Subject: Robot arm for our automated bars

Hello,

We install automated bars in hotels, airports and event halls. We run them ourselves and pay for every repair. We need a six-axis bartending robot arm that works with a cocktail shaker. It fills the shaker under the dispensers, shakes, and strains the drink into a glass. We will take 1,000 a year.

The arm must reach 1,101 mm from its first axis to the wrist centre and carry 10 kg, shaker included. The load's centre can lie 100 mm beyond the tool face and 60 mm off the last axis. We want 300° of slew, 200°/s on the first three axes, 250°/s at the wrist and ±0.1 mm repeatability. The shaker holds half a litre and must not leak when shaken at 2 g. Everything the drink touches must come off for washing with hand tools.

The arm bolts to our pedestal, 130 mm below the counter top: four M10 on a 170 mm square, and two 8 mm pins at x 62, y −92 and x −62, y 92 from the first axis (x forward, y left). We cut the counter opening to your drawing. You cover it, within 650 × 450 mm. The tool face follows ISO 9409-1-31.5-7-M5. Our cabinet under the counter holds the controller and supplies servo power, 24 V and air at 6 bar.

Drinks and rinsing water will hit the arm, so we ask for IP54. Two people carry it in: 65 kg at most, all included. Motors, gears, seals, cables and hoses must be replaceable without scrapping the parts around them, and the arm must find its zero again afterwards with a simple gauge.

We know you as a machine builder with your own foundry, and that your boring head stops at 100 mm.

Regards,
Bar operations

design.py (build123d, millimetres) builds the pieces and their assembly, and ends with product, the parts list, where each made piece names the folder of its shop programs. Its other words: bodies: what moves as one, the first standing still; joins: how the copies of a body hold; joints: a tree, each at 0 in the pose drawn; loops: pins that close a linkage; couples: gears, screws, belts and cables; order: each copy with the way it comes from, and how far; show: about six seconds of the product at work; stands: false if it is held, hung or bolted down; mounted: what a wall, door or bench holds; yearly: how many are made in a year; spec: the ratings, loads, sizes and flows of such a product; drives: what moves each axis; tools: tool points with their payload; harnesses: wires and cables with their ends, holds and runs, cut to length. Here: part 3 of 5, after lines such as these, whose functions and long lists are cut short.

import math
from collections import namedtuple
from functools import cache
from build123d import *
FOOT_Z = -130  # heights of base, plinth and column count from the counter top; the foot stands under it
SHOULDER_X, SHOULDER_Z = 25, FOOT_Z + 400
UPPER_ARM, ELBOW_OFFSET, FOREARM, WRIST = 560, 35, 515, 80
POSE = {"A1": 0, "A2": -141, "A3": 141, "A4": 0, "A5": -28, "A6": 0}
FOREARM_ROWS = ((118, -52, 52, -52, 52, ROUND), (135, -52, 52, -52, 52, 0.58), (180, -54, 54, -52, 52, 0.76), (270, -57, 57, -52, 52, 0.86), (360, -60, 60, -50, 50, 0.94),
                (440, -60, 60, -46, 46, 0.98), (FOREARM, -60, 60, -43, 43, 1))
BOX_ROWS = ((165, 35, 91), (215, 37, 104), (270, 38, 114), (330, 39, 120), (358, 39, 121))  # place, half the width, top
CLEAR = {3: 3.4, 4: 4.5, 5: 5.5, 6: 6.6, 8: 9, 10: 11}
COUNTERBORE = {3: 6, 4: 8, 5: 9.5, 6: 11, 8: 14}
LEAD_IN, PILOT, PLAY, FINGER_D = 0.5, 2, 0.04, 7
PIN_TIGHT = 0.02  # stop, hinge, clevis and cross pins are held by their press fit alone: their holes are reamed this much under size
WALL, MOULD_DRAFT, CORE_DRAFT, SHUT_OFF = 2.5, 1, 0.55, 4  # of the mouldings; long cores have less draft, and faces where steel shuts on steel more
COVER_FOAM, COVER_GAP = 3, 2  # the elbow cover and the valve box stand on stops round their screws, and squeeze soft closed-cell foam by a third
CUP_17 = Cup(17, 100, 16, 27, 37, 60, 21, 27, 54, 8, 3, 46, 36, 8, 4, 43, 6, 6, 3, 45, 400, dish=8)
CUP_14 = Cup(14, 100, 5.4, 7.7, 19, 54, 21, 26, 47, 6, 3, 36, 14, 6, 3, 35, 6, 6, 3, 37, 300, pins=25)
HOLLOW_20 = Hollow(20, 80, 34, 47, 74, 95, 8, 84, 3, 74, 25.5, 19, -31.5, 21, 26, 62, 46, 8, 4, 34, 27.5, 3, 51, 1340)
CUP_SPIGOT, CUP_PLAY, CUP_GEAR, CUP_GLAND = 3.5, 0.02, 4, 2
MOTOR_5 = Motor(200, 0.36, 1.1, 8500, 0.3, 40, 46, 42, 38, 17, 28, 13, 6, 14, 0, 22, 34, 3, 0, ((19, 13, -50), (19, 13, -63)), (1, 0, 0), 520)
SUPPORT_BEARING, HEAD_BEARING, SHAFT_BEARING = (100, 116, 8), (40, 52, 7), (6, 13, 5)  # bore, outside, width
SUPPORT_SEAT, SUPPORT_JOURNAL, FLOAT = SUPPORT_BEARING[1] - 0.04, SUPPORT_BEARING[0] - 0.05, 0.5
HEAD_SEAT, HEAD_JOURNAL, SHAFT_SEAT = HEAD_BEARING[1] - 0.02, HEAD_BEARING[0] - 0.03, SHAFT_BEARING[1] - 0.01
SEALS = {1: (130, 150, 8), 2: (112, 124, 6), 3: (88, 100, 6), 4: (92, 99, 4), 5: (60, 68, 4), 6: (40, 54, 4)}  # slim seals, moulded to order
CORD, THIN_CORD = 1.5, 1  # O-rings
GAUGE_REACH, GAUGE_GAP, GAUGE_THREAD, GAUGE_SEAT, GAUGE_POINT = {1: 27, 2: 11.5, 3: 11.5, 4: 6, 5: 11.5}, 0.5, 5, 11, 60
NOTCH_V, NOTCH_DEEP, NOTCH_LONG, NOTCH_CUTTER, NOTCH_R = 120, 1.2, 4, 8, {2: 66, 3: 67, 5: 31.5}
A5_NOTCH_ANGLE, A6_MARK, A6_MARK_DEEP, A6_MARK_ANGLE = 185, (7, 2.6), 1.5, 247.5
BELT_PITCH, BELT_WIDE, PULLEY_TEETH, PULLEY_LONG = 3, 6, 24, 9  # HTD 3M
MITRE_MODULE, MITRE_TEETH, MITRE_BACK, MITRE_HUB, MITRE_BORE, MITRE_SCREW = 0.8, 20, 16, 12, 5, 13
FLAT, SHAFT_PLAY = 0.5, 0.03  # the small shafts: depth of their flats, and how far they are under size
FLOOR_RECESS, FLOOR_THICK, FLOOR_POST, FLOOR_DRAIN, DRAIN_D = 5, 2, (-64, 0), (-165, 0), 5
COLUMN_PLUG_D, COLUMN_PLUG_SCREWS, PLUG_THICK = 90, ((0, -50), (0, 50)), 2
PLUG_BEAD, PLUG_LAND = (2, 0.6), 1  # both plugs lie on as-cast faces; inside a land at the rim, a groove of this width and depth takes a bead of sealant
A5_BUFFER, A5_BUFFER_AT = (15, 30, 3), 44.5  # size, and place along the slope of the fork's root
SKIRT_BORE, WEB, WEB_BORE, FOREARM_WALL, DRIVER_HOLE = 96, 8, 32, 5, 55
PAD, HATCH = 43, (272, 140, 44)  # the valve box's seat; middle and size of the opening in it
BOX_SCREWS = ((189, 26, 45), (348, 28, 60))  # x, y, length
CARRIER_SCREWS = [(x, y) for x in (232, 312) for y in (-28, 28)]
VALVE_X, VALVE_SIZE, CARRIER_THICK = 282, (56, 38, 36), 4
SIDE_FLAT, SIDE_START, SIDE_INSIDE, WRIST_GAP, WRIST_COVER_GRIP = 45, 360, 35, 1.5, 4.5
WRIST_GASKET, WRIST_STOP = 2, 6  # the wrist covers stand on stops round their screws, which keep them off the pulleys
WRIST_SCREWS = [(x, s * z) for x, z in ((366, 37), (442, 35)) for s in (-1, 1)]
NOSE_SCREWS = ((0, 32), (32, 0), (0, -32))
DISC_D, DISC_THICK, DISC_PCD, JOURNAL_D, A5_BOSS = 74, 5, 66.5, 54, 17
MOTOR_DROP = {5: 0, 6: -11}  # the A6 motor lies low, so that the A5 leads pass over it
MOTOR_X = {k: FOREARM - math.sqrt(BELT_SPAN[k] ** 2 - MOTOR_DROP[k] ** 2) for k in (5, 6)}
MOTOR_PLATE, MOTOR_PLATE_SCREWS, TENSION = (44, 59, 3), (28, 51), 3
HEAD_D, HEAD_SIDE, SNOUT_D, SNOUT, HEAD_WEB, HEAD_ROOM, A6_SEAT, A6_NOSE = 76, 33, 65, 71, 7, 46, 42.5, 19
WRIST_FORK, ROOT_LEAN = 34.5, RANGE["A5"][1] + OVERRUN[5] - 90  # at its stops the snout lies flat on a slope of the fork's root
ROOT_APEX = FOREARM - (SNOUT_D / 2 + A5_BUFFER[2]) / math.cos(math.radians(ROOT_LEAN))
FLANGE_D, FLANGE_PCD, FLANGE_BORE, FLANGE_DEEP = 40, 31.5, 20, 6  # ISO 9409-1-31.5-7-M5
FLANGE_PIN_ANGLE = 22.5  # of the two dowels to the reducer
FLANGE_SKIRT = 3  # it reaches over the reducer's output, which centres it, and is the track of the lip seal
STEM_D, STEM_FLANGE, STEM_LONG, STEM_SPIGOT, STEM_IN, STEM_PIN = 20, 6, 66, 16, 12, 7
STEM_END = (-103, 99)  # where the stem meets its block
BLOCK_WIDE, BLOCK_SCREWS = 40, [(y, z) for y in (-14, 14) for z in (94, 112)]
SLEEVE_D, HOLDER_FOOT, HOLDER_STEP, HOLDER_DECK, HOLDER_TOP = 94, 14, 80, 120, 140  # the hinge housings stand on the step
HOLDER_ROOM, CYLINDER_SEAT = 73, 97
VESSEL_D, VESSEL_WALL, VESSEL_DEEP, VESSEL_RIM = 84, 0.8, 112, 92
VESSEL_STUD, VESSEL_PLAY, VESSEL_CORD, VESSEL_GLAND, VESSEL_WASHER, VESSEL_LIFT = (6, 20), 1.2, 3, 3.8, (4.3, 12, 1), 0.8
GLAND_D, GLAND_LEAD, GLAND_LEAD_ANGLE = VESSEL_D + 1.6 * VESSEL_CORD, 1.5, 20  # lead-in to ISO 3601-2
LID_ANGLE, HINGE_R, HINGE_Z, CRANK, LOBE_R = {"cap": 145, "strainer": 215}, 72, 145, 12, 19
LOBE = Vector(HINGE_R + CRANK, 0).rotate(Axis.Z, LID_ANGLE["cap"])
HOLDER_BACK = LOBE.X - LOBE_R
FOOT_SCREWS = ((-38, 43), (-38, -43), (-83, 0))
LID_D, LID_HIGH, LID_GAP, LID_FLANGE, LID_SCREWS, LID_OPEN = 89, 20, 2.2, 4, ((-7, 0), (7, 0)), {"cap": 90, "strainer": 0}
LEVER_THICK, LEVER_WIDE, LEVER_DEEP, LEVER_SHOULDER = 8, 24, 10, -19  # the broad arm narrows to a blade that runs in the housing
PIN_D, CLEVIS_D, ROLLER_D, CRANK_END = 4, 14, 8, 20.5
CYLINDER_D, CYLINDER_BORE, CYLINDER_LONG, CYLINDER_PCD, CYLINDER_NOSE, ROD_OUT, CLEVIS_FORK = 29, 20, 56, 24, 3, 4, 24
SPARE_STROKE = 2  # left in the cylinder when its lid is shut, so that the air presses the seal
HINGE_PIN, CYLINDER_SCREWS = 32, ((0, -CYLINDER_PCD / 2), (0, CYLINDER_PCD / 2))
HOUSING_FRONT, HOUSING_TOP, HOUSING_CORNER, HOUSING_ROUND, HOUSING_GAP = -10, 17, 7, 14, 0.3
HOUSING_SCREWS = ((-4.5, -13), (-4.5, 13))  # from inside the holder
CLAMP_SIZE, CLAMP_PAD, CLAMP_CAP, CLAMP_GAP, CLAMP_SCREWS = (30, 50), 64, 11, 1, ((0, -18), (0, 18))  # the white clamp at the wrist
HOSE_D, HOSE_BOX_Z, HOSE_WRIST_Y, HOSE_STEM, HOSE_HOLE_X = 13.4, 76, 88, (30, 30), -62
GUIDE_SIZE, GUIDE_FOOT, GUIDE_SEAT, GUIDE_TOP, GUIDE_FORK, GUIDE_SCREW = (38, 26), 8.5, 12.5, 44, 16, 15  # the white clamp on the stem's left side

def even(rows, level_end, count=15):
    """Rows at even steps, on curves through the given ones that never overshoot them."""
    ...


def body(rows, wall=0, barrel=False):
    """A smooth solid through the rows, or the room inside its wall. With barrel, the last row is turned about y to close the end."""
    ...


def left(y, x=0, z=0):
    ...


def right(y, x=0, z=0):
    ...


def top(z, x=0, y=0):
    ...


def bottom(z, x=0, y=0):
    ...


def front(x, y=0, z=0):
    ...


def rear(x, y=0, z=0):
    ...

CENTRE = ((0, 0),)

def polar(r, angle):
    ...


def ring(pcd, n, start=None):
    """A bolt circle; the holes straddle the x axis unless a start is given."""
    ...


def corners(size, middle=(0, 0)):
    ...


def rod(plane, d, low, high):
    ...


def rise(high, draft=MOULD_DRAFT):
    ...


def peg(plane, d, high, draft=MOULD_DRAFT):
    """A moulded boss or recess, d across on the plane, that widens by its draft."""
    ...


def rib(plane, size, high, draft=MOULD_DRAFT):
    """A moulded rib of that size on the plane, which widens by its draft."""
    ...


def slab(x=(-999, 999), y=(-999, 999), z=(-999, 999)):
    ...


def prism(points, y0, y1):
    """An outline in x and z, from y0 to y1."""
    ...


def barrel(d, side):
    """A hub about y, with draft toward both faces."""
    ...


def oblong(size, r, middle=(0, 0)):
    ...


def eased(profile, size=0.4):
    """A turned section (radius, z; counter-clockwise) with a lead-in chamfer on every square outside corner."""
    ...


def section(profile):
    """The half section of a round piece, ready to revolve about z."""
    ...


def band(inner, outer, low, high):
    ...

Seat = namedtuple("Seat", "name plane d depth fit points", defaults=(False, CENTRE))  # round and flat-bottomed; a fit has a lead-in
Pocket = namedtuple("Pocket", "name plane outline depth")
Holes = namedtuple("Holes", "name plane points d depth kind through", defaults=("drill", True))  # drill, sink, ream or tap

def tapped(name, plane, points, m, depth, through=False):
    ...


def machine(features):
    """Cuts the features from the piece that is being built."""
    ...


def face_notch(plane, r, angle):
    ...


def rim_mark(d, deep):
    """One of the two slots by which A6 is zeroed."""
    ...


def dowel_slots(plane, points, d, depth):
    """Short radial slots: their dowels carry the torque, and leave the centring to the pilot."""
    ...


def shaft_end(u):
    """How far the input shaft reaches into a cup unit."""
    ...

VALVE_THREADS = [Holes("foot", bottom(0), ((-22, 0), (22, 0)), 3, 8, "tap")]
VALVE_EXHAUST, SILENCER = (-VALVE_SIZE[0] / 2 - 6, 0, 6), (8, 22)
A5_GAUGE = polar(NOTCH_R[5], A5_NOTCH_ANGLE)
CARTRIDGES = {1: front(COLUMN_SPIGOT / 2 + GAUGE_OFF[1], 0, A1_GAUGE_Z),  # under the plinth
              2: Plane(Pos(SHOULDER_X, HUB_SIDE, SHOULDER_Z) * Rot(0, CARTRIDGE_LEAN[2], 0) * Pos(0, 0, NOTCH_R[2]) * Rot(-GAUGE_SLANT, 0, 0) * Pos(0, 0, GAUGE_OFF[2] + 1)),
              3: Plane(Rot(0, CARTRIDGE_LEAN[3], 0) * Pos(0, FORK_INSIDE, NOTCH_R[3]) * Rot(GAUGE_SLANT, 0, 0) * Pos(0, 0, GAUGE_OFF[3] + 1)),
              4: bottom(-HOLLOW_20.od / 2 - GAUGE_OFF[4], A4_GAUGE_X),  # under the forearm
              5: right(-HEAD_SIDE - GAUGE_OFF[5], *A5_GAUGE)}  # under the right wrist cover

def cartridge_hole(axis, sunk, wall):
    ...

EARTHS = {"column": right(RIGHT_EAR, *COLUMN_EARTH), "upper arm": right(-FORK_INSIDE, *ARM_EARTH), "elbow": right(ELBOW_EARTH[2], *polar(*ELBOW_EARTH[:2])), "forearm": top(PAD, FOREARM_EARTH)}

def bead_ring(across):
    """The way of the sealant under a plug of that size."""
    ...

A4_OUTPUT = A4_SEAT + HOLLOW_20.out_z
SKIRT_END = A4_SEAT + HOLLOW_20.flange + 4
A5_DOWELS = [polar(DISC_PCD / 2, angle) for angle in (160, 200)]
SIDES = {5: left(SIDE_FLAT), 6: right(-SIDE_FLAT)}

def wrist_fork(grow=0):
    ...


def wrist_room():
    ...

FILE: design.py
def wrist_features():
    u, mouth = HOLLOW_20, FOREARM_ROWS[0][0]
    ear = SIDE_FLAT - DISC_THICK - WRIST_FORK
    out = []
    for axis, bore in ((5, CUP_17.od), (6, JOURNAL_D)):
        side, motor = SIDES[axis], (MOTOR_X[axis], MOTOR_DROP[axis])
        hub = side.shift_origin(side.origin + Vector(FOREARM, 0, 0))
        out += [Seat("disc recess", hub, DISC_D + 0.3, DISC_THICK), Seat("disc bore", hub.offset(-DISC_THICK), bore, ear + 0.5, True),
                tapped("disc screws", hub.offset(-DISC_THICK), ring(DISC_PCD, 4), 3, ear, True),
                Pocket("motor plate recess", side, oblong((MOTOR_PLATE[0] + TENSION, MOTOR_PLATE[1] + 0.6), 4, motor), MOTOR_PLATE[2]),
                Pocket("motor window", side.offset(-MOTOR_PLATE[2]), oblong((MOTOR_5.side + TENSION, MOTOR_5.side + 2), 7, motor), SIDE_FLAT - SIDE_INSIDE - 2.5),
                tapped("motor plate screws", side.offset(-MOTOR_PLATE[2]), corners(MOTOR_PLATE_SCREWS, motor), 3, SIDE_FLAT - SIDE_INSIDE - MOTOR_PLATE[2], True),
                tapped("cover screws", side, WRIST_SCREWS, 3, 6.5)]
    return [*out, Holes("gauge pin", right(DISC_THICK - SIDE_FLAT, FOREARM), [A5_GAUGE], 3.1, ear),
            Holes("disc dowels", left(SIDE_FLAT - DISC_THICK, FOREARM), A5_DOWELS, 3, ear, "ream"),
            *cartridge_hole(4, 2, 7), tapped("earth screw", EARTHS["forearm"], CENTRE, 4, 9, True),
            Seat("seal seat", rear(mouth), *SEALS[4][1:], True),
            Seat("skirt", rear(mouth + SEALS[4][2]), SKIRT_BORE, SKIRT_END - mouth - SEALS[4][2]),
            Seat("room for the reducer", rear(SKIRT_END), u.body + 3, A4_OUTPUT - 3 - SKIRT_END),
            Seat("output pilot", rear(A4_OUTPUT - 3), u.out_d, 3, True),
            Seat("guide tube collar", rear(A4_OUTPUT), WEB_BORE + 5, 2),
            Seat("guide tube seat", rear(A4_OUTPUT + 2), WEB_BORE, WEB),
            Seat("screw head seat", front(A4_OUTPUT + WEB + 1), u.out_pcd + 9, 1),
            Holes("output screws", rear(A4_OUTPUT), ring(u.out_pcd, u.out_n), CLEAR[u.out_m], WEB + 1),
            tapped("rear box screws", top(PAD), [(BOX_SCREWS[0][0], s * BOX_SCREWS[0][1]) for s in (-1, 1)], 4, 9),
            tapped("front box screws", top(PAD), [(BOX_SCREWS[1][0], s * BOX_SCREWS[1][1]) for s in (-1, 1)], 4, 9, True),
            tapped("carrier screws", top(PAD), CARRIER_SCREWS, 3, 9, True)]


PAD_ENDS = (SKIRT_END + 4, BOX_ROWS[-1][0] + 0.5)  # the seat starts behind the closed chamber of the A4 reducer


@cache
def wrist_skin():
    with BuildPart() as wrist:
        add(body(FOREARM_ROWS, barrel=True))
        add(Solid.make_cone(GAUGE_SEAT, GAUGE_SEAT / 2 + 2, 6, CARTRIDGES[4].offset(-5)))  # boss for the zeroing cartridge
    return wrist.part


FORK_PLUG, FORK_PLUG_SCREW, FORK_PLUG_GRIP = (62, 62), (27, 25), PLUG_THICK * math.cos(math.radians(ROOT_LEAN))  # its size; a screw's place up the slope and across it
ROOT_SLOPES = [over * Pos(ROOT_APEX, 0, 0) * Rot(0, 90 - ROOT_LEAN, 0) for over in (Rot(0, 0, 0), Rot(180, 0, 0))]

FORK_PLUG_SEATS = [Plane(slope * Pos(-FORK_PLUG_SCREW[0], FORK_PLUG_SCREW[1], FORK_PLUG_GRIP)) for slope in ROOT_SLOPES]
FORK_PLUG_COVE = rod(left(0, ROOT_APEX - 1.1), 2.4, -99, 99)  # rounds its crease, and clears the root's ridge
FORK_PLUG_THREADS = [tapped("plug screws", seat.offset(-FORK_PLUG_GRIP), CENTRE, 3, FOREARM_WALL + 0.5, True) for seat in FORK_PLUG_SEATS]


def make_wrist_body():
    with BuildPart() as wrist:
        add(wrist_skin())
        add([slab((SIDE_START, 600), (SIDE_FLAT, 99)), slab((SIDE_START, 600), (-99, -SIDE_FLAT))], mode=Mode.SUBTRACT)
        add([wrist_fork(), slab(PAD_ENDS, z=(PAD, 99))], mode=Mode.SUBTRACT)
        add(wrist_room(), mode=Mode.SUBTRACT)
        machine([*wrist_features(), *FORK_PLUG_THREADS])
    return wrist.part


@cache
def make_fork_plug_seal():
    """Laid on wet over the root's ridge; the plug's groove forms it"""
    with BuildPart() as seal:
        extrude(front(ROOT_APEX) * bead_ring(min(FORK_PLUG)), amount=DRIVER_HOLE / 2, both=True)
        add(wrist_fork(), mode=Mode.INTERSECT)
        add(wrist_fork(-PLUG_BEAD[1]), mode=Mode.SUBTRACT)
    return seal.part


def make_fork_plug():
    """The screwed cover over the driver's hole in the fork's root"""
    root = front(ROOT_APEX - 30)
    with BuildPart() as plug:
        extrude(root * oblong(FORK_PLUG, 5), amount=40)
        add(wrist_fork(), mode=Mode.INTERSECT)
        add(wrist_fork(-PLUG_THICK), mode=Mode.SUBTRACT)
        fillet(plug.edges().filter_by(Axis.Y).sort_by(Axis.X)[-1], PLUG_THICK)
        add([FORK_PLUG_COVE, make_fork_plug_seal()], mode=Mode.SUBTRACT)
        machine([Holes("screws", root.offset(40), [tuple(seat.offset(-FORK_PLUG_GRIP / 2).origin)[1:] for seat in FORK_PLUG_SEATS], CLEAR[3] + 0.4, 40)])
    return plug.part


@cache
def make_a5_buffer():
    with BuildPart() as pad:
        extrude(oblong(A5_BUFFER, 3), amount=A5_BUFFER[2])
    return pad.part


WRIST_COVER_SCREWS = [*WRIST_SCREWS, *[(FOREARM + x, z) for x, z in NOSE_SCREWS]]
WRIST_COVER_FACE = right(-SIDE_FLAT - WRIST_GAP)
WRIST_COVER_SEAT = WRIST_COVER_FACE.offset(WRIST_COVER_GRIP)


@cache
def make_right_wrist_cover():
    end = Plane((SIDE_START + 0.5, WRIST_COVER_FACE.origin.Y, 0), z_dir=(1, rise(1), 0))
    with BuildPart() as cover:
        with BuildPart(mode=Mode.PRIVATE) as room:
            add(body(FOREARM_ROWS, WALL, True))
            split(bisect_by=end.offset(WALL))
            split(bisect_by=WRIST_COVER_FACE.offset(-1))
            fillet(room.faces().sort_by(Axis.X)[0].edges().sort_by(Axis.Y)[:-1], WALL / 2)
            add([peg(right(-SIDE_FLAT, x, z), 11, 20) for x, z in WRIST_COVER_SCREWS], mode=Mode.SUBTRACT)  # screw bosses
        add(body(FOREARM_ROWS, barrel=True))
        split(bisect_by=WRIST_COVER_FACE)
        split(bisect_by=end)
        add(room.part, mode=Mode.SUBTRACT)
        add([peg(left(-SIDE_FLAT - WRIST_GAP, x, z), WRIST_STOP, WRIST_GAP, -MOULD_DRAFT) for x, z in WRIST_COVER_SCREWS])  # stops
        add([peg(right(WRIST_COVER_SEAT.origin.Y, x, z), 6.8, 15) for x, z in WRIST_COVER_SCREWS], mode=Mode.SUBTRACT)  # screw recesses
        machine([Holes("screws", WRIST_COVER_SEAT, WRIST_COVER_SCREWS, CLEAR[3], WRIST_COVER_GRIP + WRIST_GAP)])
    return cover.part


def make_left_wrist_cover():
    """The same shell, which is fitted turned over, with a hollow pad for the hose clamp."""
    pad, high = right(-CLAMP_PAD, FOREARM), 8
    with BuildPart() as cover:
        with BuildPart(mode=Mode.PRIVATE) as room:
            extrude(pad.offset(-high) * oblong([v - 2 * WALL for v in CLAMP_SIZE], 2), amount=high - WALL, taper=MOULD_DRAFT)
        add(make_right_wrist_cover())
        extrude(pad.offset(-5.5) * oblong(CLAMP_SIZE, 4), amount=5.5, taper=MOULD_DRAFT)
        add(room.part, mode=Mode.SUBTRACT)
        add([peg(right(high - CLAMP_PAD, FOREARM + x, z), 10, high - 1) for x, z in CLAMP_SCREWS])  # bosses for the inserts
        machine([Seat("inserts", pad, 4, 6.5, points=CLAMP_SCREWS)])
    return cover.part


@cache
def make_wrist_gasket():
    """Closed-cell foam; the cover on its stops squeezes it by a quarter, which is more than the moulding strays."""
    with BuildPart() as gasket:
        extrude(make_right_wrist_cover().faces().filter_by(Plane.XZ).group_by(Axis.Y)[-2][0], amount=WRIST_GASKET, dir=(0, 1, 0))
    return gasket.part


BOX_BITE, BOX_EDGE, BOX_BACK, BOX_RIM, BOX_STOP, BOX_CREASE, BOX_STEP, BOX_LEAN = 7, 5, 21, 3, 9, 20, 0.7, 3
HOSE_POST, POST_LEAN, POST_SEAL, POST_REBATE, EXHAUST_Z = 20, 5, (4.5, 5), 3, 62  # the seal's width and thickness
BOX_INSIDE = BOX_ROWS[0][0] + BOX_BACK


def saddle(gap=0.8):
    """The room that box and carrier leave over the roof of the A4 reducer's chamber."""
    return split(body(FOREARM_ROWS, -gap), Plane((PAD_ENDS[0] + 1.2, 0, PAD), z_dir=(-1, 0, -rise(1, SHUT_OFF))), mode=Mode.PRIVATE)


def post_outline(grow=0):
    """The hose's post across the forearm; it tapers, so that the box wedges onto its seal."""
    r = HOSE_POST / 2 + grow
    y, z = polar(r, POST_LEAN)
    foot = y + (HOSE_BOX_Z + z - PAD) * math.tan(math.radians(POST_LEAN))
    with BuildSketch(mode=Mode.PRIVATE) as outline:
        with BuildLine():
            Polyline((-y, HOSE_BOX_Z + z), (-foot, PAD), (foot, PAD), (y, HOSE_BOX_Z + z))
            ThreePointArc((y, HOSE_BOX_Z + z), (0, HOSE_BOX_Z + r), (-y, HOSE_BOX_Z + z))
        make_face()
    return outline.sketch


@cache
def box_body(wall=0):
    """The valve box, or what lies a wall inside it: arches whose sides and ends lean in by their draft."""
    rows, arches = even(BOX_ROWS, False, 9), []
    for k, (x, half, high) in enumerate(rows):
        ahead, half, high = k / (len(rows) - 1), half - wall, high - wall
        x += wall * (1 - 2 * ahead)
        lean, side = BOX_LEAN * (1 - ahead) - MOULD_DRAFT * ahead, half - rise(high - PAD)
        poles = [[(x + rise(z - PAD, lean), s * y, z) for y, z in ((half, PAD), (side, high - 1), (side - 1, high), (0, high))][::s] for s in (1, -1)]
        arches.append(Wire([*(Edge.make_bezier(*p) for p in poles), Edge.make_line(poles[1][-1], poles[0][0])]))
    with BuildPart(mode=Mode.PRIVATE) as box:
        add(Solid.make_loft(arches))
        fillet(box.faces().sort_by(Axis.X)[-1].edges().sort_by(Axis.Z)[1:], BOX_EDGE - wall)
    return box.part


BOX_STOPS = [(x, s * y) for x, y, _ in BOX_SCREWS for s in (-1, 1)]
BOX_SEATS = [top(PAD + length - BOX_BITE, x, s * y) for x, y, length in BOX_SCREWS for s in (-1, 1)]


def make_valve_box():
    """A bulkhead behind its saddled end closes on the gasket and on the hose's post; each screw runs in a tube that stands on the forearm."""
    with BuildPart() as box:
        with BuildPart(mode=Mode.PRIVATE) as room:
            add(box_body(BOX_RIM))
            add(rib(top(PAD - 1, BOX_INSIDE - 2.5), (2, 99), 60, CORE_DRAFT), mode=Mode.SUBTRACT)  # bulkhead
            fillet(room.edges().filter_by_position(Axis.X, 0, BOX_INSIDE).filter_by_position(Axis.Z, PAD + 1, 200).filter_by(lambda edge: edge.length > BOX_BACK), 1)
            for seat in BOX_SEATS:
                x, y, z = seat.origin
                add([peg(top(PAD - 1, x, y), BOX_STOP + 1, z - PAD, CORE_DRAFT), peg(seat.offset(-3), 12.4, 30),
                     rib(top(PAD - 1, x, y + math.copysign(8, y)), (1.2, 16), 80, CORE_DRAFT)], mode=Mode.SUBTRACT)
        add(box_body())
        split(bisect_by=bottom(PAD + BOX_CREASE))  # the crease all round
        add(box_body(BOX_STEP))
        split(bisect_by=top(PAD + COVER_GAP))
        add([room.part, saddle()], mode=Mode.SUBTRACT)
        add([rod(top(PAD, x, y), BOX_STOP, 0, COVER_GAP) for x, y in BOX_STOPS])
        machine([Pocket("hose notch", front(BOX_INSIDE), post_outline(0.4), BOX_BACK), Pocket("seat of the seal", front(BOX_INSIDE), post_outline(POST_REBATE), POST_SEAL[1])])
        for seat in BOX_SEATS:
            x, y, z = seat.origin
            add([peg(seat, 8.4, 30), peg(bottom(z, x, y), CLEAR[4] + 0.3, z - PAD, CORE_DRAFT)], mode=Mode.SUBTRACT)
    return box.part


def make_valve_box_gasket():
    """A closed loop, which also runs under the hose's post."""
    half = [(PAD_ENDS[0] + 0.5, BOX_ROWS[0][1] + 0.5), *(row[:2] for row in BOX_ROWS[1:])]
    with BuildPart() as gasket:
        with BuildSketch(top(PAD + COVER_GAP)) as outline:
            Polygon(*[(x, -y) for x, y in half], *half[::-1], align=None)
            fillet(outline.vertices().group_by(Axis.X)[-1], BOX_EDGE)
            offset(amount=-6, kind=Kind.INTERSECTION, mode=Mode.SUBTRACT)
            with Locations(*[(x, y - math.copysign(1, y)) for x, y in BOX_STOPS]):
                RectangleRounded(BOX_STOP + 8, BOX_STOP + 7, 4)
            with Locations(*BOX_STOPS):
                Circle(BOX_STOP / 2, mode=Mode.SUBTRACT)
        extrude(amount=COVER_FOAM, dir=(0, 0, -1))
    return gasket.part


def make_post_seal():
    """The same foam, over the hose's post; its feet stand on the gasket"""
    with BuildPart() as seal:
        extrude(front(BOX_INSIDE) * (post_outline(POST_SEAL[0]) - post_outline()), amount=POST_SEAL[1], dir=(-1, 0, 0))
        split(bisect_by=top(PAD + COVER_GAP))
    return seal.part


POST_BORES = [peg(rear(BOX_INSIDE, 0, z), d, BOX_BACK + 1, CORE_DRAFT) for z, d in ((HOSE_BOX_Z, HOSE_D - 0.2), (EXHAUST_Z, SILENCER[0] + 0.05))]


def make_valve_carrier():
    """Bridges the hatch, carries the valves and holds the silencer and the end of the hose, which is potted in it."""
    start, face, post = BOX_ROWS[0][0], top(PAD + CARRIER_THICK), HOSE_BOX_Z + HOSE_POST - PAD
    with BuildPart() as carrier:
        with BuildPart(mode=Mode.PRIVATE) as room:  # the post is hollow from below
            extrude(top(PAD, start + BOX_BACK / 2) * oblong((BOX_BACK - 5, HOSE_POST + 1), 3), amount=EXHAUST_Z + 5 - PAD, taper=4)
            add([rod(front(start, 0, EXHAUST_Z), SILENCER[0] + 4.4, 0, BOX_BACK), rib(top(EXHAUST_Z - 0.5, start), (99, SILENCER[0] + 4.2), 10, 4)], mode=Mode.SUBTRACT)
        with BuildPart(mode=Mode.PRIVATE) as ribs:  # they brace the post, and the exhaust tube lies between them
            add([rib(top(PAD + COVER_GAP, start + 50, y), (70, 3), 25, -MOULD_DRAFT) for y in (-7, 7)])
            add(prism(((BOX_INSIDE - 2, PAD), (start + 85, PAD), (start + 67, PAD + 10), (BOX_INSIDE - 2, PAD + 18)), -20, 20), mode=Mode.INTERSECT)
        extrude(front(start) * post_outline(), amount=BOX_BACK, dir=(1, 0, 0))
        add(prism(((start, PAD + COVER_GAP), (BOX_INSIDE, PAD + COVER_GAP), (BOX_INSIDE - rise(post), PAD + post), (start + rise(post, BOX_LEAN), PAD + post)), -20, 20), mode=Mode.INTERSECT)
        with BuildSketch(top(PAD)):
            add([oblong((94, 64), 5, (HATCH[0], 0)), oblong((50, 20), 1, (BOX_INSIDE + 23, 0))])
            add(oblong((28, 34), 4, (VALVE_X, 0)), mode=Mode.SUBTRACT)  # for the supply
        extrude(amount=CARRIER_THICK, taper=MOULD_DRAFT)
        add(ribs.part)
        add([saddle(), slab((0, BOX_INSIDE + 0.5), z=(0, PAD + COVER_GAP)), room.part, *POST_BORES], mode=Mode.SUBTRACT)
        machine([Holes("screws", face, CARRIER_SCREWS, CLEAR[3], CARRIER_THICK),
                 Holes("valve screws", face, [(VALVE_X + x, y) for x, y in VALVE_THREADS[0].points], CLEAR[3], CARRIER_THICK)])
    return carrier.part


MOTOR_PLATE_HOLES = [Holes("motor screws", top(MOTOR_PLATE[2]), ring(MOTOR_5.pcd, 4), CLEAR[3], MOTOR_PLATE[2], "sink")]


@cache
def make_motor_plate():
    with BuildPart() as plate:
        with BuildSketch():
            RectangleRounded(*MOTOR_PLATE[:2], 4)
            Circle(MOTOR_5.pilot / 2 + 0.15, mode=Mode.SUBTRACT)
            with GridLocations(*MOTOR_PLATE_SCREWS, 2, 2):
                SlotCenterToCenter(TENSION, CLEAR[3], mode=Mode.SUBTRACT)
        extrude(amount=MOTOR_PLATE[2])
        machine(MOTOR_PLATE_HOLES)
    return plate.part


# The two discs in the fork's ears: z = 0 is the outer face, and z points to the wrist centre.
SMALL_R, SMALL_WIDE = SHAFT_SEAT / 2, SHAFT_BEARING[2]
GEAR_SHOULDER = MITRE_BACK + 1  # from the wrist centre to the bearing behind each mitre gear
A5_COLLAR = DISC_THICK + PILOT + CUP_17.dish - 1  # from the outer face to the far side of the A5 shaft's second bearing
A5_ADAPTER = eased([(SMALL_R, 0), (DISC_D / 2, 0), (DISC_D / 2, DISC_THICK), ((CUP_17.teeth - CUP_PLAY) / 2, DISC_THICK), ((CUP_17.teeth - CUP_PLAY) / 2, DISC_THICK + CUP_SPIGOT),
                    (A5_BOSS / 2, DISC_THICK + CUP_SPIGOT), (A5_BOSS / 2, A5_COLLAR), (SMALL_R, A5_COLLAR), (SMALL_R, A5_COLLAR - SMALL_WIDE),
                    (SMALL_R - 1, A5_COLLAR - SMALL_WIDE), (SMALL_R - 1, SMALL_WIDE), (SMALL_R, SMALL_WIDE)], 0.3)
DISC_HOLES = [Holes("ear screws", bottom(0), ring(DISC_PCD, 4), CLEAR[3], DISC_THICK, "sink"), tapped("cover screws", bottom(0), NOSE_SCREWS, 3, DISC_THICK, True)]
A5_ADAPTER_HOLES = [*DISC_HOLES, tapped("reducer screws", bottom(0), ring(CUP_17.pcd, CUP_17.n), 3, DISC_THICK, True), *dowel_slots(bottom(0), A5_DOWELS, 3, DISC_THICK + 0.3)]
JOURNAL_HOLES = [*DISC_HOLES, tapped("zeroing cartridge", bottom(0), [A5_GAUGE], 6, DISC_THICK, True)]
JOURNAL_SHOULDER, JOURNAL_END = SIDE_FLAT - HEAD_SIDE, SIDE_FLAT - GEAR_SHOULDER
JOURNAL = eased([(SMALL_R, 0), (DISC_D / 2, 0), (DISC_D / 2, DISC_THICK), ((JOURNAL_D - PLAY) / 2, DISC_THICK), ((JOURNAL_D - PLAY) / 2, JOURNAL_SHOULDER - 1.5),
                 (HEAD_BEARING[0] / 2 + 2, JOURNAL_SHOULDER - 1.5), (HEAD_BEARING[0] / 2 + 2, JOURNAL_SHOULDER - FLOAT), (HEAD_JOURNAL / 2, JOURNAL_SHOULDER - FLOAT),
                 (HEAD_JOURNAL / 2, JOURNAL_SHOULDER + HEAD_BEARING[2]), (10, JOURNAL_SHOULDER + HEAD_BEARING[2]), (10, JOURNAL_END), (SMALL_R, JOURNAL_END),
                 (SMALL_R, JOURNAL_END - SMALL_WIDE), (SMALL_R - 1, JOURNAL_END - SMALL_WIDE), (SMALL_R - 1, SMALL_WIDE), (SMALL_R, SMALL_WIDE)], 0.3)


def make_a5_adapter():
    with BuildPart() as adapter:
        revolve(section(A5_ADAPTER))
        machine(A5_ADAPTER_HOLES)
    return adapter.part


def make_wrist_journal():
    with BuildPart() as journal:
        revolve(section(JOURNAL))
        machine(JOURNAL_HOLES)
    return journal.part


# The three small shafts. For the geared ones z is the distance from the wrist centre; the A5 shaft's z = 0 is its disc's outer face.
SHAFT_R, GEAR_SEAT_R = (SHAFT_BEARING[0] - SHAFT_PLAY) / 2, (MITRE_BORE - SHAFT_PLAY) / 2
GEAR_END = [(0, 6), (GEAR_SEAT_R, 6), (GEAR_SEAT_R, MITRE_BACK), (4, MITRE_BACK), (4, GEAR_SHOULDER), (SHAFT_R, GEAR_SHOULDER)]
SHAFT_TOP = {"A5": DISC_THICK + shaft_end(CUP_17), "cross": SIDE_FLAT + PULLEY_LONG, "A6": A6_SEAT + shaft_end(CUP_14)}
SHAFT_FOOT = {"A5": [(0, -PULLEY_LONG), (SHAFT_R, -PULLEY_LONG), (SHAFT_R, A5_COLLAR), (4, A5_COLLAR), (4, A5_COLLAR + 1), (SHAFT_R, A5_COLLAR + 1)], "cross": GEAR_END, "A6": GEAR_END}
SHAFT_FLATS = {"A5": ((SHAFT_R, -PULLEY_LONG, -2), (SHAFT_R, A5_COLLAR + 1, SHAFT_TOP["A5"])),  # radius, from, to
               "cross": ((GEAR_SEAT_R, 6, MITRE_BACK - 1), (SHAFT_R, SIDE_FLAT + 2, SHAFT_TOP["cross"])),
               "A6": ((GEAR_SEAT_R, 6, MITRE_BACK - 1), (SHAFT_R, A6_SEAT + PILOT, SHAFT_TOP["A6"]))}


def shaft_profile(which):
    return eased([*SHAFT_FOOT[which], (SHAFT_R, SHAFT_TOP[which]), (0, SHAFT_TOP[which])], 0.3)


def shaft_holes(which):
    return [] if which == "cross" else [tapped("end screw", top(SHAFT_TOP[which]), CENTRE, 3, 6.5)]


def make_shaft(which):
    with BuildPart() as shaft:
        revolve(section(shaft_profile(which)))
        add([slab((r - FLAT, 9), z=(low, high)) for r, low, high in SHAFT_FLATS[which]], mode=Mode.SUBTRACT)
        machine(shaft_holes(which))
    return shaft.part


# ================================================================ wrist head: the origin is the wrist centre, x runs along A6
A5_OUTPUT = SIDE_FLAT - DISC_THICK - CUP_17.long
A6_FLANGE = 3
A5_SCREWS = ring(CUP_17.out_pcd, CUP_17.out_n, 0)[1:]  # the A6 shaft passes where the eighth would be
A6_SCREWS = ring(CUP_14.out_pcd, CUP_14.out_n, 0)


@cache
def head_skin(stock=0):
    with BuildPart() as head:
        add(barrel(HEAD_D, HEAD_SIDE + stock))
        add(rod(front(0), SNOUT_D, 0, SNOUT + stock))
    return head.part


def head_features():
    seat, wide = A6_SEAT - A6_FLANGE, HEAD_BEARING[2]
    return [Seat("seal seat", left(HEAD_SIDE), *SEALS[5][1:], True),
            Seat("room for the A5 reducer", left(HEAD_SIDE - SEALS[5][2]), CUP_17.od + 2, HEAD_SIDE - SEALS[5][2] - A5_OUTPUT - PILOT),
            Seat("output pilot", left(A5_OUTPUT + PILOT), CUP_17.out_d, PILOT, True),
            Holes("output screws", left(A5_OUTPUT), A5_SCREWS, CLEAR[4], A5_OUTPUT - HEAD_WEB),
            Seat("bearing seat", right(-HEAD_SIDE), HEAD_SEAT, wide, True),
            Seat("gear room", right(wide - HEAD_SIDE), HEAD_ROOM, HEAD_SIDE - wide + HEAD_WEB),
            face_notch(right(-HEAD_SIDE), NOTCH_R[5], A5_NOTCH_ANGLE),
            Pocket("zeroing mark", front(SNOUT), rim_mark(SNOUT_D, 3), A6_MARK_DEEP),
            Seat("A6 reducer bore", front(SNOUT), CUP_14.od, SNOUT - seat, True),
            Seat("gear passage", front(seat), A6_NOSE + 1, seat - 4),
            tapped("reducer screws", front(seat), ring(CUP_14.pcd, CUP_14.n), 3, 6.8)]


def make_wrist_head():
    with BuildPart() as head:
        add(head_skin())
        machine(head_features())
    return head.part


A6_ADAPTER = eased([(SMALL_R, GEAR_SHOULDER), (A6_NOSE / 2, GEAR_SHOULDER), (A6_NOSE / 2, A6_SEAT - A6_FLANGE), ((CUP_14.od - PLAY) / 2, A6_SEAT - A6_FLANGE), ((CUP_14.od - PLAY) / 2, A6_SEAT),
                    ((CUP_14.teeth - CUP_PLAY) / 2, A6_SEAT), ((CUP_14.teeth - CUP_PLAY) / 2, A6_SEAT + CUP_SPIGOT), (SMALL_R + 2, A6_SEAT + CUP_SPIGOT),
                    (SMALL_R + 2, A6_SEAT + PILOT), (SMALL_R, A6_SEAT + PILOT), (SMALL_R, A6_SEAT + PILOT - SMALL_WIDE),
                    (SMALL_R - 1, A6_SEAT + PILOT - SMALL_WIDE), (SMALL_R - 1, GEAR_SHOULDER + SMALL_WIDE), (SMALL_R, GEAR_SHOULDER + SMALL_WIDE)], 0.3)
A6_ADAPTER_HOLES = [Holes("reducer screws", top(A6_SEAT), ring(CUP_14.pcd, CUP_14.n), CLEAR[3], A6_FLANGE)]


def make_a6_adapter():
    with BuildPart() as adapter:
        revolve(section(A6_ADAPTER))
        machine(A6_ADAPTER_HOLES)
    return adapter.part


# z = 0 is the tool face.
FLANGE_BACK = A6_SEAT + CUP_14.long - WRIST
TOOL_FLANGE = eased([(0, FLANGE_BACK), (CUP_14.out_d / 2, FLANGE_BACK), (CUP_14.out_d / 2, FLANGE_BACK - FLANGE_SKIRT), (FLANGE_D / 2, FLANGE_BACK - FLANGE_SKIRT), (FLANGE_D / 2, 0), (FLANGE_BORE / 2, 0),
                     (FLANGE_BORE / 2, -FLANGE_DEEP), (0, -FLANGE_DEEP)])
FLANGE_DOWEL, *FLANGE_THREADS = ring(FLANGE_PCD, 8, 90)
FLANGE_HOLES = [tapped("tool screws", top(0), FLANGE_THREADS, 5, 7.5), Holes("dowel", top(0), [FLANGE_DOWEL], 5, 6, "ream", False),
                Holes("output screws", top(-FLANGE_DEEP), A6_SCREWS, CLEAR[3], -FLANGE_DEEP - FLANGE_BACK),
                *dowel_slots(bottom(FLANGE_BACK), ring(CUP_14.pins, 2, -FLANGE_PIN_ANGLE), 3, 4),
                Pocket("zeroing mark", top(0), rim_mark(FLANGE_D, 1), 4)]


def make_tool_flange():
    with BuildPart() as flange:
        revolve(section(TOOL_FLANGE))
        machine(FLANGE_HOLES)
    return flange.part


# ================================================================ shaker
STEM = eased([(0, -2.5), ((FLANGE_BORE - PLAY) / 2, -2.5), ((FLANGE_BORE - PLAY) / 2, 0), (FLANGE_D / 2, 0), (FLANGE_D / 2, STEM_FLANGE), (STEM_D / 2, STEM_FLANGE),
              (STEM_D / 2, STEM_LONG), ((STEM_SPIGOT - PLAY) / 2, STEM_LONG), ((STEM_SPIGOT - PLAY) / 2, STEM_LONG + STEM_IN), (0, STEM_LONG + STEM_IN)])
STEM_HOLES = [Holes("flange screws", bottom(0), ring(FLANGE_PCD, 4), CLEAR[5], STEM_FLANGE), Holes("dowel", bottom(0), [(0, -FLANGE_PCD / 2)], 5, STEM_FLANGE, "ream"),
              Holes("cross pin", front(STEM_SPIGOT / 2, 0, STEM_LONG + STEM_PIN), CENTRE, PIN_D, STEM_SPIGOT, "ream"),
              tapped("clamp screws", front(STEM_D / 2, 0, HOSE_STEM[0]), ((0, -GUIDE_SCREW), (0, GUIDE_SCREW)), 3, 6.5)]


def make_stem():
    with BuildPart() as stem:
        revolve(section(STEM))
        machine(STEM_HOLES)
    return stem.part


STEM_FACE = Plane(Pos(STEM_END[0], 0, STEM_END[1]) * Rot(0, POSE["A5"], 0) * rear(0).location)
BLOCK_GRIP, BLOCK_BORE = 7, Seat("stem", STEM_FACE, STEM_SPIGOT, 22, True)


def block_outline():
    low, high = (STEM_FACE.from_local_coords((0, v, 0)) for v in (-13, 13))
    with BuildSketch() as outline:
        Polygon((HOLDER_BACK, low.Z), (HOLDER_BACK, HOLDER_DECK), (HOLDER_BACK - 10, HOLDER_DECK), (high.X, high.Z), (low.X, low.Z), align=None)
    return outline.sketch


def block_features():
    pin, seat = STEM_FACE.from_local_coords((0, 0, -STEM_PIN)), rear(HOLDER_BACK - BLOCK_GRIP)
    return [Holes("cross pin", right(-BLOCK_WIDE / 2), [(pin.X, pin.Z)], PIN_D - PIN_TIGHT, BLOCK_WIDE, "ream"), BLOCK_BORE,
            Seat("screw heads", seat.offset(15), COUNTERBORE[4], 15, points=BLOCK_SCREWS), Holes("screws", seat, BLOCK_SCREWS, CLEAR[4], BLOCK_GRIP)]


def make_stem_block():
    with BuildPart() as block:
        extrude(right(0) * block_outline(), amount=BLOCK_WIDE / 2, both=True)
        machine(block_features())
    return block.part


def holder_outline():
    """The vessel's sleeve and the two cylinder lobes, joined by tangents."""
    normal = LID_ANGLE["cap"] - math.degrees(math.acos((SLEEVE_D / 2 - LOBE_R) / LOBE.length))
    half = [polar(SLEEVE_D / 2, normal), tuple(LOBE + Vector(polar(LOBE_R, normal)))[:2], (HOLDER_BACK, LOBE.Y)]
    with BuildSketch() as outline:
        with BuildLine():
            a, b, c, d, e, f = *half, *[(x, -y) for x, y in half[::-1]]
            ThreePointArc(f, (SLEEVE_D / 2, 0), a)
            Line(a, b)
            RadiusArc(b, c, -LOBE_R)
            Line(c, d)
            RadiusArc(d, e, -LOBE_R)
            Line(e, f)
        make_face()
    return outline.sketch


LOBES = ((LOBE.X, LOBE.Y), (LOBE.X, -LOBE.Y))


def cylinder_well():
    """Room for a cylinder, and on either side for the strip of its end switches; the origin is under the hinge."""
    with BuildSketch() as well:
        with Locations((CRANK, 0)):
            Circle((CYLINDER_D + 3) / 2)
            with Locations(*[polar(12.5, s * (270 - LID_ANGLE["cap"])) for s in (-1, 1)]):
                Circle(6)
    return well.sketch


def holder_features():
    deck, under, room = top(HOLDER_DECK), bottom(HOLDER_FOOT), HOLDER_ROOM - HOLDER_FOOT
    out = [Seat("room round the vessel", under, VESSEL_D + 2, 70), Seat("cylinder rooms", under, CYLINDER_D + 3, room, points=LOBES),
           Pocket("room for the tubes", under, oblong((30, 2 * LOBE.Y + 6), 11, (HOSE_HOLE_X - 1, 0)), room),
           Seat("way of the tubes", bottom(HOLDER_ROOM, HOSE_HOLE_X), 26, CYLINDER_SEAT - HOLDER_ROOM)]
    for angle in LID_ANGLE.values():
        hinge, inward = Rot(0, 0, angle) * Pos(HINGE_R, 0), math.copysign(1, 180 - angle)
        notch = oblong((50, 58), HOUSING_CORNER, (HOUSING_FRONT - HOUSING_GAP + 25, inward * (LOBE_R + HOUSING_GAP - 29)))
        step = Plane(hinge * Pos(0, 0, HOLDER_STEP))
        out += [Pocket("room for the screws", Plane(hinge * under.location), oblong((22, 42), 10, (-1, 0)), room),
                Pocket("notch for a hinge housing", Plane(hinge * deck.location), notch, HOLDER_DECK - HOLDER_STEP),
                Pocket("cylinder's passage", step, cylinder_well(), HOLDER_STEP - HOLDER_ROOM + 0.5), Holes("housing screws", step, HOUSING_SCREWS, CLEAR[3], HOLDER_STEP - HOLDER_ROOM)]
    return [*out, tapped("foot screws", under, FOOT_SCREWS, 4, 9),
            Seat("vessel O-ring", top(HOLDER_TOP), GLAND_D, VESSEL_GLAND),
            Seat("vessel seat", top(HOLDER_TOP - VESSEL_GLAND), VESSEL_D + VESSEL_PLAY, HOLDER_TOP - VESSEL_GLAND - HOLDER_FOOT - 69),
            Holes("hose", deck, [(HOSE_HOLE_X, 0)], 18, HOLDER_DECK - CYLINDER_SEAT),
            tapped("stem block screws", rear(HOLDER_BACK), BLOCK_SCREWS, 4, 6.5)]


def make_holder():
    with BuildPart() as holder:
        extrude(top(HOLDER_FOOT) * holder_outline(), amount=HOLDER_DECK - HOLDER_FOOT, dir=(0, 0, 1))
        add(rod(top(0), SLEEVE_D - 1, HOLDER_DECK, HOLDER_TOP))
        machine(holder_features())
        add(peg(top(HOLDER_TOP - GLAND_LEAD), GLAND_D, GLAND_LEAD, GLAND_LEAD_ANGLE), mode=Mode.SUBTRACT)
    return holder.part


FOOT_PARTING, FOOT_SEAT, FOOT_TUBE = top(HOLDER_FOOT / 2), 5, 13
FOOT_DRAINS = ((30, 0), (HOSE_HOLE_X, 0))
FOOT_TUBES = [rear(62, y, HOLDER_FOOT / 2) for y in (-34, -22)]
FOOT_BORES = [peg(tube, 8, 45, -CORE_DRAFT) for tube in FOOT_TUBES]


def foot_tray():
    """The room in the foot, before its bosses."""
    with BuildPart(mode=Mode.PRIVATE) as tray:
        with BuildSketch(top(HOLDER_FOOT)):
            add(holder_outline())
            offset(amount=-WALL)
        extrude(amount=WALL - HOLDER_FOOT, taper=MOULD_DRAFT)
        fillet(tray.edges().group_by(Axis.Z)[0], WALL / 2)
    return tray.part


def make_holder_foot():
    """A drip tray that closes the holder and carries the two short tubes at its front."""
    *side_screws, (back, _) = FOOT_SCREWS
    recesses = [*((bottom(FOOT_SEAT, x, y), 8.6) for x, y in side_screws), (bottom(STUD_END + VESSEL_LIFT), VESSEL_WASHER[1] + 2)]  # the middle screw frees the vessel
    with BuildPart() as foot:
        with BuildPart(mode=Mode.PRIVATE) as room:
            add(foot_tray())
            add([peg(seat.offset(-WALL), d + 2 * WALL, HOLDER_FOOT) for seat, d in recesses], mode=Mode.SUBTRACT)
            extrude(top(0, HOLDER_BACK) * oblong((24, 14), 6.5), amount=FOOT_SEAT + WALL, taper=MOULD_DRAFT, mode=Mode.SUBTRACT)
            add([peg(bottom(HOLDER_FOOT, x, y), 9, HOLDER_FOOT) for x, y in FOOT_SCREWS], mode=Mode.SUBTRACT)
        extrude(FOOT_PARTING * holder_outline(), amount=HOLDER_FOOT / 2, both=True, taper=MOULD_DRAFT)
        add([rod(tube, FOOT_TUBE, 0, 45) for tube in FOOT_TUBES])
        add([room.part, *(peg(seat, d, HOLDER_FOOT) for seat, d in recesses), *FOOT_BORES], mode=Mode.SUBTRACT)
        extrude(top(0, HOLDER_BACK) * oblong((19, 9), 4), amount=FOOT_SEAT, taper=MOULD_DRAFT, mode=Mode.SUBTRACT)  # the rear screw's recess is open to the back
        machine([Holes("screws", bottom(0), FOOT_SCREWS, CLEAR[4], HOLDER_FOOT), Holes("vessel's stud", bottom(0), CENTRE, VESSEL_STUD[0] + 2, HOLDER_FOOT),
                 Holes("drains", bottom(0), FOOT_DRAINS, DRAIN_D, HOLDER_FOOT)])
    return foot.part


VESSEL_CORNER, VESSEL_FLARE = 10, 1.2
VESSEL_Z = HOLDER_TOP + VESSEL_WALL - VESSEL_DEEP  # its rim lies on the holder
STUD_END = VESSEL_Z - VESSEL_WALL - VESSEL_STUD[1]


def make_vessel():
    """z = 0 is the inside of the bottom."""
    r, t = VESSEL_D / 2, VESSEL_WALL
    with BuildPart() as vessel:
        with BuildSketch(Plane.XZ) as half:
            Polygon((0, -t), (r, -t), (r, VESSEL_DEEP - t), (VESSEL_RIM / 2, VESSEL_DEEP - t), (VESSEL_RIM / 2, VESSEL_DEEP), (r - t, VESSEL_DEEP), (r - t, 0), (0, 0), align=None)
            for point, radius in (((r, -t), VESSEL_CORNER + t), ((r - t, 0), VESSEL_CORNER), ((r, VESSEL_DEEP - t), VESSEL_FLARE), ((r - t, VESSEL_DEEP), VESSEL_FLARE + t)):
                fillet(half.vertices().sort_by_distance(point)[0], radius)
        revolve()
    return vessel.part

# Hinge housing, lever and clevis: the hinge's axis is y, and x points away from the vessel.
HOUSING_LOW, HOUSING_SEAT, HOUSING_BACK = HOLDER_STEP - HINGE_Z, CYLINDER_SEAT - HINGE_Z, CRANK + LOBE_R
CYLINDER_HEADS = top(HOUSING_SEAT + 43, CRANK)


def hinge_outline():
    """From above: it carries on the holder's lobe."""
    with BuildSketch() as outline:
        with Locations((CRANK, 0)):
            Circle(LOBE_R)
            Rectangle(CRANK - HOUSING_FRONT, 2 * LOBE_R, align=(Align.MAX, Align.CENTER))
        fillet(outline.vertices().group_by(Axis.X)[0], HOUSING_CORNER)
    return outline.sketch


def hinge_side():
    """From the side: a round head, which runs out beyond the back."""
    with BuildSketch() as side:
        Polygon((HOUSING_FRONT, HOUSING_LOW), (HOUSING_BACK + 1, HOUSING_LOW), (HOUSING_BACK + 1, HOUSING_TOP), (HOUSING_FRONT, HOUSING_TOP), align=None)
        fillet(side.vertices().group_by(Axis.Y)[-1], HOUSING_ROUND)
    return side.sketch


def hinge_features():
    face, foot, seat, side = top(HOUSING_TOP, CRANK), bottom(HOUSING_LOW), bottom(HOUSING_SEAT, CRANK), right(-LOBE_R)
    return [Pocket("cylinder well", foot, cylinder_well(), HOUSING_SEAT - HOUSING_LOW), tapped("housing screws", foot, HOUSING_SCREWS, 3, 8),
            Seat("cylinder's O-ring", seat, CLEVIS_D + 1 + 2.6 * THIN_CORD, 0.8 * THIN_CORD), Seat("cylinder's nose", seat, CLEVIS_D + 1, 9),
            Holes("clevis guide", face, CENTRE, CLEVIS_D, HOUSING_TOP - HOUSING_SEAT - 9, "ream"),
            Holes("cylinder screws", seat, CYLINDER_SCREWS, CLEAR[3], 22), Holes("cylinder screws", CYLINDER_HEADS, CYLINDER_SCREWS, CLEAR[3], 22),
            Seat("screw heads", face, COUNTERBORE[3], HOUSING_TOP - CYLINDER_HEADS.origin.Z, points=CYLINDER_SCREWS),
            Pocket("lever slot", face, oblong((66, LEVER_THICK + 0.3), 4.1, (-2, 0)), HOUSING_TOP + CRANK_END + 1),
            Holes("hinge pin", side, CENTRE, PIN_D + 0.1, 2 * LOBE_R),
            Holes("ways in for the clevis pin", side, [(CRANK, -CRANK), (CRANK, CRANK)], CLEAR[4], 2 * LOBE_R),
            Holes("drain of the rod's well", front(HOUSING_BACK, 0, HOUSING_SEAT + 2.5 + DRAIN_D / 2), CENTRE, DRAIN_D, LOBE_R - 5)]


@cache
def make_hinge_block():
    """The housing of a lid's hinge and drive, let into the holder. Clevis and hinge pin run on its hard anodising, in food-grade grease."""
    with BuildPart() as block:
        extrude(top(HOUSING_LOW) * hinge_outline(), amount=HOUSING_TOP - HOUSING_LOW)
        extrude(right(0) * hinge_side(), amount=LOBE_R, both=True, mode=Mode.INTERSECT)
        machine(hinge_features())
    return block.part


LEVER_LOW = LID_HIGH - LID_GAP
LEVER_HOLES = [Holes("hinge", right(-LEVER_THICK / 2), CENTRE, PIN_D - PIN_TIGHT, LEVER_THICK, "ream"), Holes("lid screws", top(LEVER_LOW + LEVER_DEEP, -HINGE_R), LID_SCREWS, CLEAR[3], LEVER_DEEP)]


def lever_outline():
    """As it lies with the lid shut."""
    high = LEVER_LOW + LEVER_DEEP
    with BuildSketch() as outline:
        Polygon((-6, -6), (4.5, -6), (CRANK_END, CRANK - 2), (CRANK_END, CRANK + 5), (8, high), (-HINGE_R - 13, high), (-HINGE_R - 13, LEVER_LOW), (-6, LEVER_LOW), align=None)
        knee, *others = outline.vertices().sort_by_distance((-6, LEVER_LOW))
        fillet(others, 3.5)
        fillet(outline.vertices().sort_by_distance(knee)[0], 8)
    return outline.sketch


def lever_slot():
    near, far = CRANK - 0.5, math.hypot(CRANK, CRANK + SPARE_STROKE)
    with BuildSketch() as slot:
        SlotCenterPoint(polar((near + far) / 2, 45), polar(near, 45), ROLLER_D + 0.1)
    return Pocket("crank slot", right(-LEVER_THICK / 2), slot.sketch, LEVER_THICK)


@cache
def make_lid_lever():
    with BuildPart() as lever:
        extrude(right(0) * lever_outline(), amount=LEVER_WIDE / 2, both=True)
        add([slab((LEVER_SHOULDER, 99), side) for side in ((LEVER_THICK / 2, 99), (-99, -LEVER_THICK / 2))], mode=Mode.SUBTRACT)
        machine([lever_slot(), *LEVER_HOLES])
    return lever.part


CLEVIS_PIN = HINGE_Z - CRANK - CYLINDER_SEAT - ROD_OUT
CLEVIS = eased(band(0, CLEVIS_D - 0.1, 0, CLEVIS_PIN + 5))


def clevis_features():
    return [tapped("rod", bottom(0), CENTRE, 5, 8.5), Pocket("fork", top(CLEVIS_PIN + 5), oblong((26, LEVER_THICK + 0.3), 4.1), CLEVIS_FORK),
            Holes("pin", right(-CLEVIS_D / 2, 0, CLEVIS_PIN), CENTRE, PIN_D - PIN_TIGHT, CLEVIS_D, "ream")]


@cache
def make_clevis():
    with BuildPart() as clevis:
        revolve(section(CLEVIS))
        machine(clevis_features())
    return clevis.part


# Each lid is one smooth bowl inside: its bore, its ceiling and the cove between them
BOWLS = {"cap": (70, 12, 6), "strainer": (VESSEL_D - 2, 11, 3)}
LID_BACKS = {"cap": [(37, LID_FLANGE), (36, LID_HIGH - 3), (33, LID_HIGH)], "strainer": [(42.5, LID_FLANGE), (42.5, 13), (13, 13), (13, LID_HIGH)]}
LID_THREADS = [tapped("lever screws", top(LID_HIGH), LID_SCREWS, 3, 5)]
STRAINER_HOLES = [*LID_THREADS, Holes("sieve", top(13), [*ring(41, 12), *ring(56, 18), *ring(71, 24)], 4, 2)]
SEAL_WALL, SEAL_HEEL, SEAL_LIP = 1.5, 2.1, 2.6  # the heel meets the vessel's rim once the lip has yielded


def lid_profile(lid):
    bore, ceiling, _ = BOWLS[lid]
    return eased([(0, ceiling), (bore / 2, ceiling), (bore / 2, 0), (LID_D / 2, 0), (LID_D / 2, LID_FLANGE), *LID_BACKS[lid], (0, LID_HIGH)])


def make_lid(lid):
    bore, ceiling, cove = BOWLS[lid]
    with BuildPart() as disc:
        with BuildSketch(Plane.XZ) as half:
            Polygon(*lid_profile(lid), align=None)
            fillet(half.vertices().sort_by_distance((bore / 2, ceiling))[0], cove)
        revolve()
        machine(LID_THREADS if lid == "cap" else STRAINER_HOLES)
    return disc.part


def lid_seal_profile():
    r, inner = LID_D / 2, BOWLS["strainer"][0] / 2
    return [(inner, 0), (inner, -1), (r, -1), (r - 1.4, 0.6 - SEAL_LIP), (r - 1, -SEAL_LIP), (r, -SEAL_HEEL), (r + SEAL_WALL, -SEAL_HEEL), (r + SEAL_WALL, LID_FLANGE + 0.5),
            (r + 1, LID_FLANGE + 1), (r - SEAL_WALL, LID_FLANGE + 1), (r - SEAL_WALL, LID_FLANGE), (r, LID_FLANGE), (r, 0)]


@cache
def make_lid_seal():
    """Solid food-grade silicone of 40 Shore A. It is stretched over the lid's flange, and pulls off for washing."""
    with BuildPart() as seal:
        revolve(section(lid_seal_profile()))
    return seal.part


CLAMP_GRIP = 4
WRIST_CLAMP_WAY = Vector(1, 0, 0).rotate(Axis.Y, 20)
WRIST_HOSE = Plane((0, HOSE_WRIST_Y, 0), z_dir=WRIST_CLAMP_WAY)


def make_wrist_clamp(cap=False):
    """One of the two halves that two screws draw onto the hose, on the left wrist cover's pad; the origin is the wrist centre."""
    low, high = (HOSE_WRIST_Y + CLAMP_GAP, HOSE_WRIST_Y + CLAMP_CAP) if cap else (CLAMP_PAD, HOSE_WRIST_Y)
    with BuildPart() as clamp:
        with BuildPart(mode=Mode.PRIVATE) as room:  # each half is hollow from its back
            extrude((right(high) if cap else left(low)) * oblong([v - 2 * WALL for v in CLAMP_SIZE], 2), amount=high - low - (CLAMP_GRIP if cap else WALL), taper=MOULD_DRAFT)
            fillet(room.edges().group_by(Axis.Y)[0 if cap else -1], WALL / 2)
            add(rod(WRIST_HOSE, HOSE_D + 2 * WALL, -30, 30), mode=Mode.SUBTRACT)
        extrude(left(low) * oblong(CLAMP_SIZE, 4), amount=high - low, taper=MOULD_DRAFT)
        add([room.part, rod(WRIST_HOSE, HOSE_D, -30, 30)], mode=Mode.SUBTRACT)
        machine([Holes("screws", left(high), CLAMP_SCREWS, CLEAR[3], high - low)])
    return clamp.part


GUIDE_STEM = Plane(Rot(0, POSE["A5"], 0) * front(0).location)
GUIDE_SCREWS = ring(2 * GUIDE_SCREW, 2, POSE["A5"])


def make_stem_clamp():
    """Stands level with the shaker, saddled on the stem's left side. Its fork guides the hose, and is open so that A6 can wind the hose up."""
    long, wide = GUIDE_SIZE
    with BuildPart() as clamp:
        extrude(left(GUIDE_FOOT) * oblong(GUIDE_SIZE, 3), amount=GUIDE_TOP - GUIDE_FOOT, taper=CORE_DRAFT)
        with BuildSketch(top(0, 0, HOSE_STEM[1] - GUIDE_FORK / 2)) as fork:
            Trapezoid(GUIDE_FORK + 2 * rise(24), 24, 90 - MOULD_DRAFT, rotation=180, align=(Align.CENTER, Align.MAX))
            fillet(fork.vertices().group_by(Axis.Y)[0], GUIDE_FORK / 2 - 2)
        extrude(amount=wide, both=True, mode=Mode.SUBTRACT)
        for x, _ in GUIDE_SCREWS:  # the screws sit in the hollow prongs
            extrude(right(GUIDE_TOP, x) * oblong((6.8, wide - 4.4), 1.5), amount=GUIDE_TOP - GUIDE_SEAT, taper=CORE_DRAFT, mode=Mode.SUBTRACT)
            fillet(clamp.faces(Select.LAST).sort_by(Axis.Y)[0].edges(), 0.3)
        extrude(left(GUIDE_FOOT) * oblong((GUIDE_FORK, wide - 2 * WALL), 2), amount=HOSE_STEM[1] - GUIDE_FORK / 2 - 2 - GUIDE_FOOT, taper=MOULD_DRAFT, mode=Mode.SUBTRACT)
        fillet(clamp.faces(Select.LAST).sort_by(Axis.Y)[-1].edges(), WALL / 2)
        add(rod(GUIDE_STEM, STEM_D, -long, long), mode=Mode.SUBTRACT)
        machine([Holes("screws", left(GUIDE_SEAT), GUIDE_SCREWS, CLEAR[3], GUIDE_SEAT - GUIDE_FOOT)])
    return clamp.part


ELBOW_RISE, ELBOW_MOUTH, ELBOW_SOCKET, ELBOW_R, ELBOW_SPIGOT, ELBOW_TURN = 15, 26, 12, 10, (17.8, 8), 160
ELBOW_BORE = peg(rear(ELBOW_MOUTH + 1, 0, ELBOW_RISE), HOSE_D + 0.2, ELBOW_SOCKET + 2, -CORE_DRAFT)


def hood(r, low, long):
    """An arch over the hose, from low up, that is closed by a round back."""
    with BuildPart(mode=Mode.PRIVATE) as arch:
        with BuildSketch(front(0), mode=Mode.PRIVATE) as half:
            Polygon((0, low), (r + rise(-low), low), (r - rise(ELBOW_RISE + r), ELBOW_RISE + r), (0, ELBOW_RISE + r), align=None)
            fillet(half.vertices().sort_by_distance((r, ELBOW_RISE + r))[0], r - 2)
        extrude(half.sketch, amount=long, dir=(1, 0, 0))
        mirror(about=Plane.XZ)
        revolve(half.sketch, Axis.Z, 180)
        split(bisect_by=Plane((long, 0, 0), z_dir=(-1, 0, -rise(1))))
    return arch.part


def make_hose_elbow():
    """Takes the hose along x and leads its tubes down into the holder; z = 0 is the deck."""
    (d, deep), mouth = ELBOW_SPIGOT, rear(ELBOW_MOUTH, 0, ELBOW_RISE)
    with BuildPart() as elbow:
        with BuildPart(mode=Mode.PRIVATE) as room:  # under the hose's socket
            extrude(top(0, ELBOW_MOUTH - ELBOW_SOCKET / 2) * oblong((ELBOW_SOCKET - 4, 2 * (ELBOW_R - WALL)), 1), amount=ELBOW_RISE - 7, taper=MOULD_DRAFT)
            add(rod(mouth, HOSE_D + 4, 0, ELBOW_SOCKET), mode=Mode.SUBTRACT)
        add(peg(bottom(0), d, deep, -CORE_DRAFT))
        split(bisect_by=Plane((2, 0, 0), z_dir=(-1, 0, rise(1))))
        add(hood(ELBOW_R, 0, ELBOW_MOUTH))
        add([hood(ELBOW_R - WALL - 0.2, -deep, ELBOW_MOUTH - ELBOW_SOCKET), room.part, ELBOW_BORE], mode=Mode.SUBTRACT)
    return elbow.part


# ================================================================ where each copy sits, what it moves with, and the order of assembly
COUNTER = Pos(0, 0, -FOOT_Z)
ARM = COUNTER * Pos(SHOULDER_X, 0, SHOULDER_Z) * Rot(0, POSE["A2"], 0)
ELBOW = ARM * Pos(UPPER_ARM, 0, 0) * Rot(0, POSE["A3"], 0)
FORE = ELBOW * Pos(0, 0, ELBOW_OFFSET)
CENTRE_5 = FORE * Pos(FOREARM, 0, 0)
HEAD = CENTRE_5 * Rot(0, POSE["A5"], 0)
TOOL_FACE = HEAD * front(WRIST).location
SHAKER = HEAD * Pos(WRIST + STEM_LONG, 0, 0) * Rot(0, -POSE["A5"], 0) * Pos(-STEM_END[0], 0, -STEM_END[1])
FLIP = Rot(180, 0, 0)

BLUE, GREY, DARK = "#17497f paint", "#77726f paint", "#4b4749 aluminium"
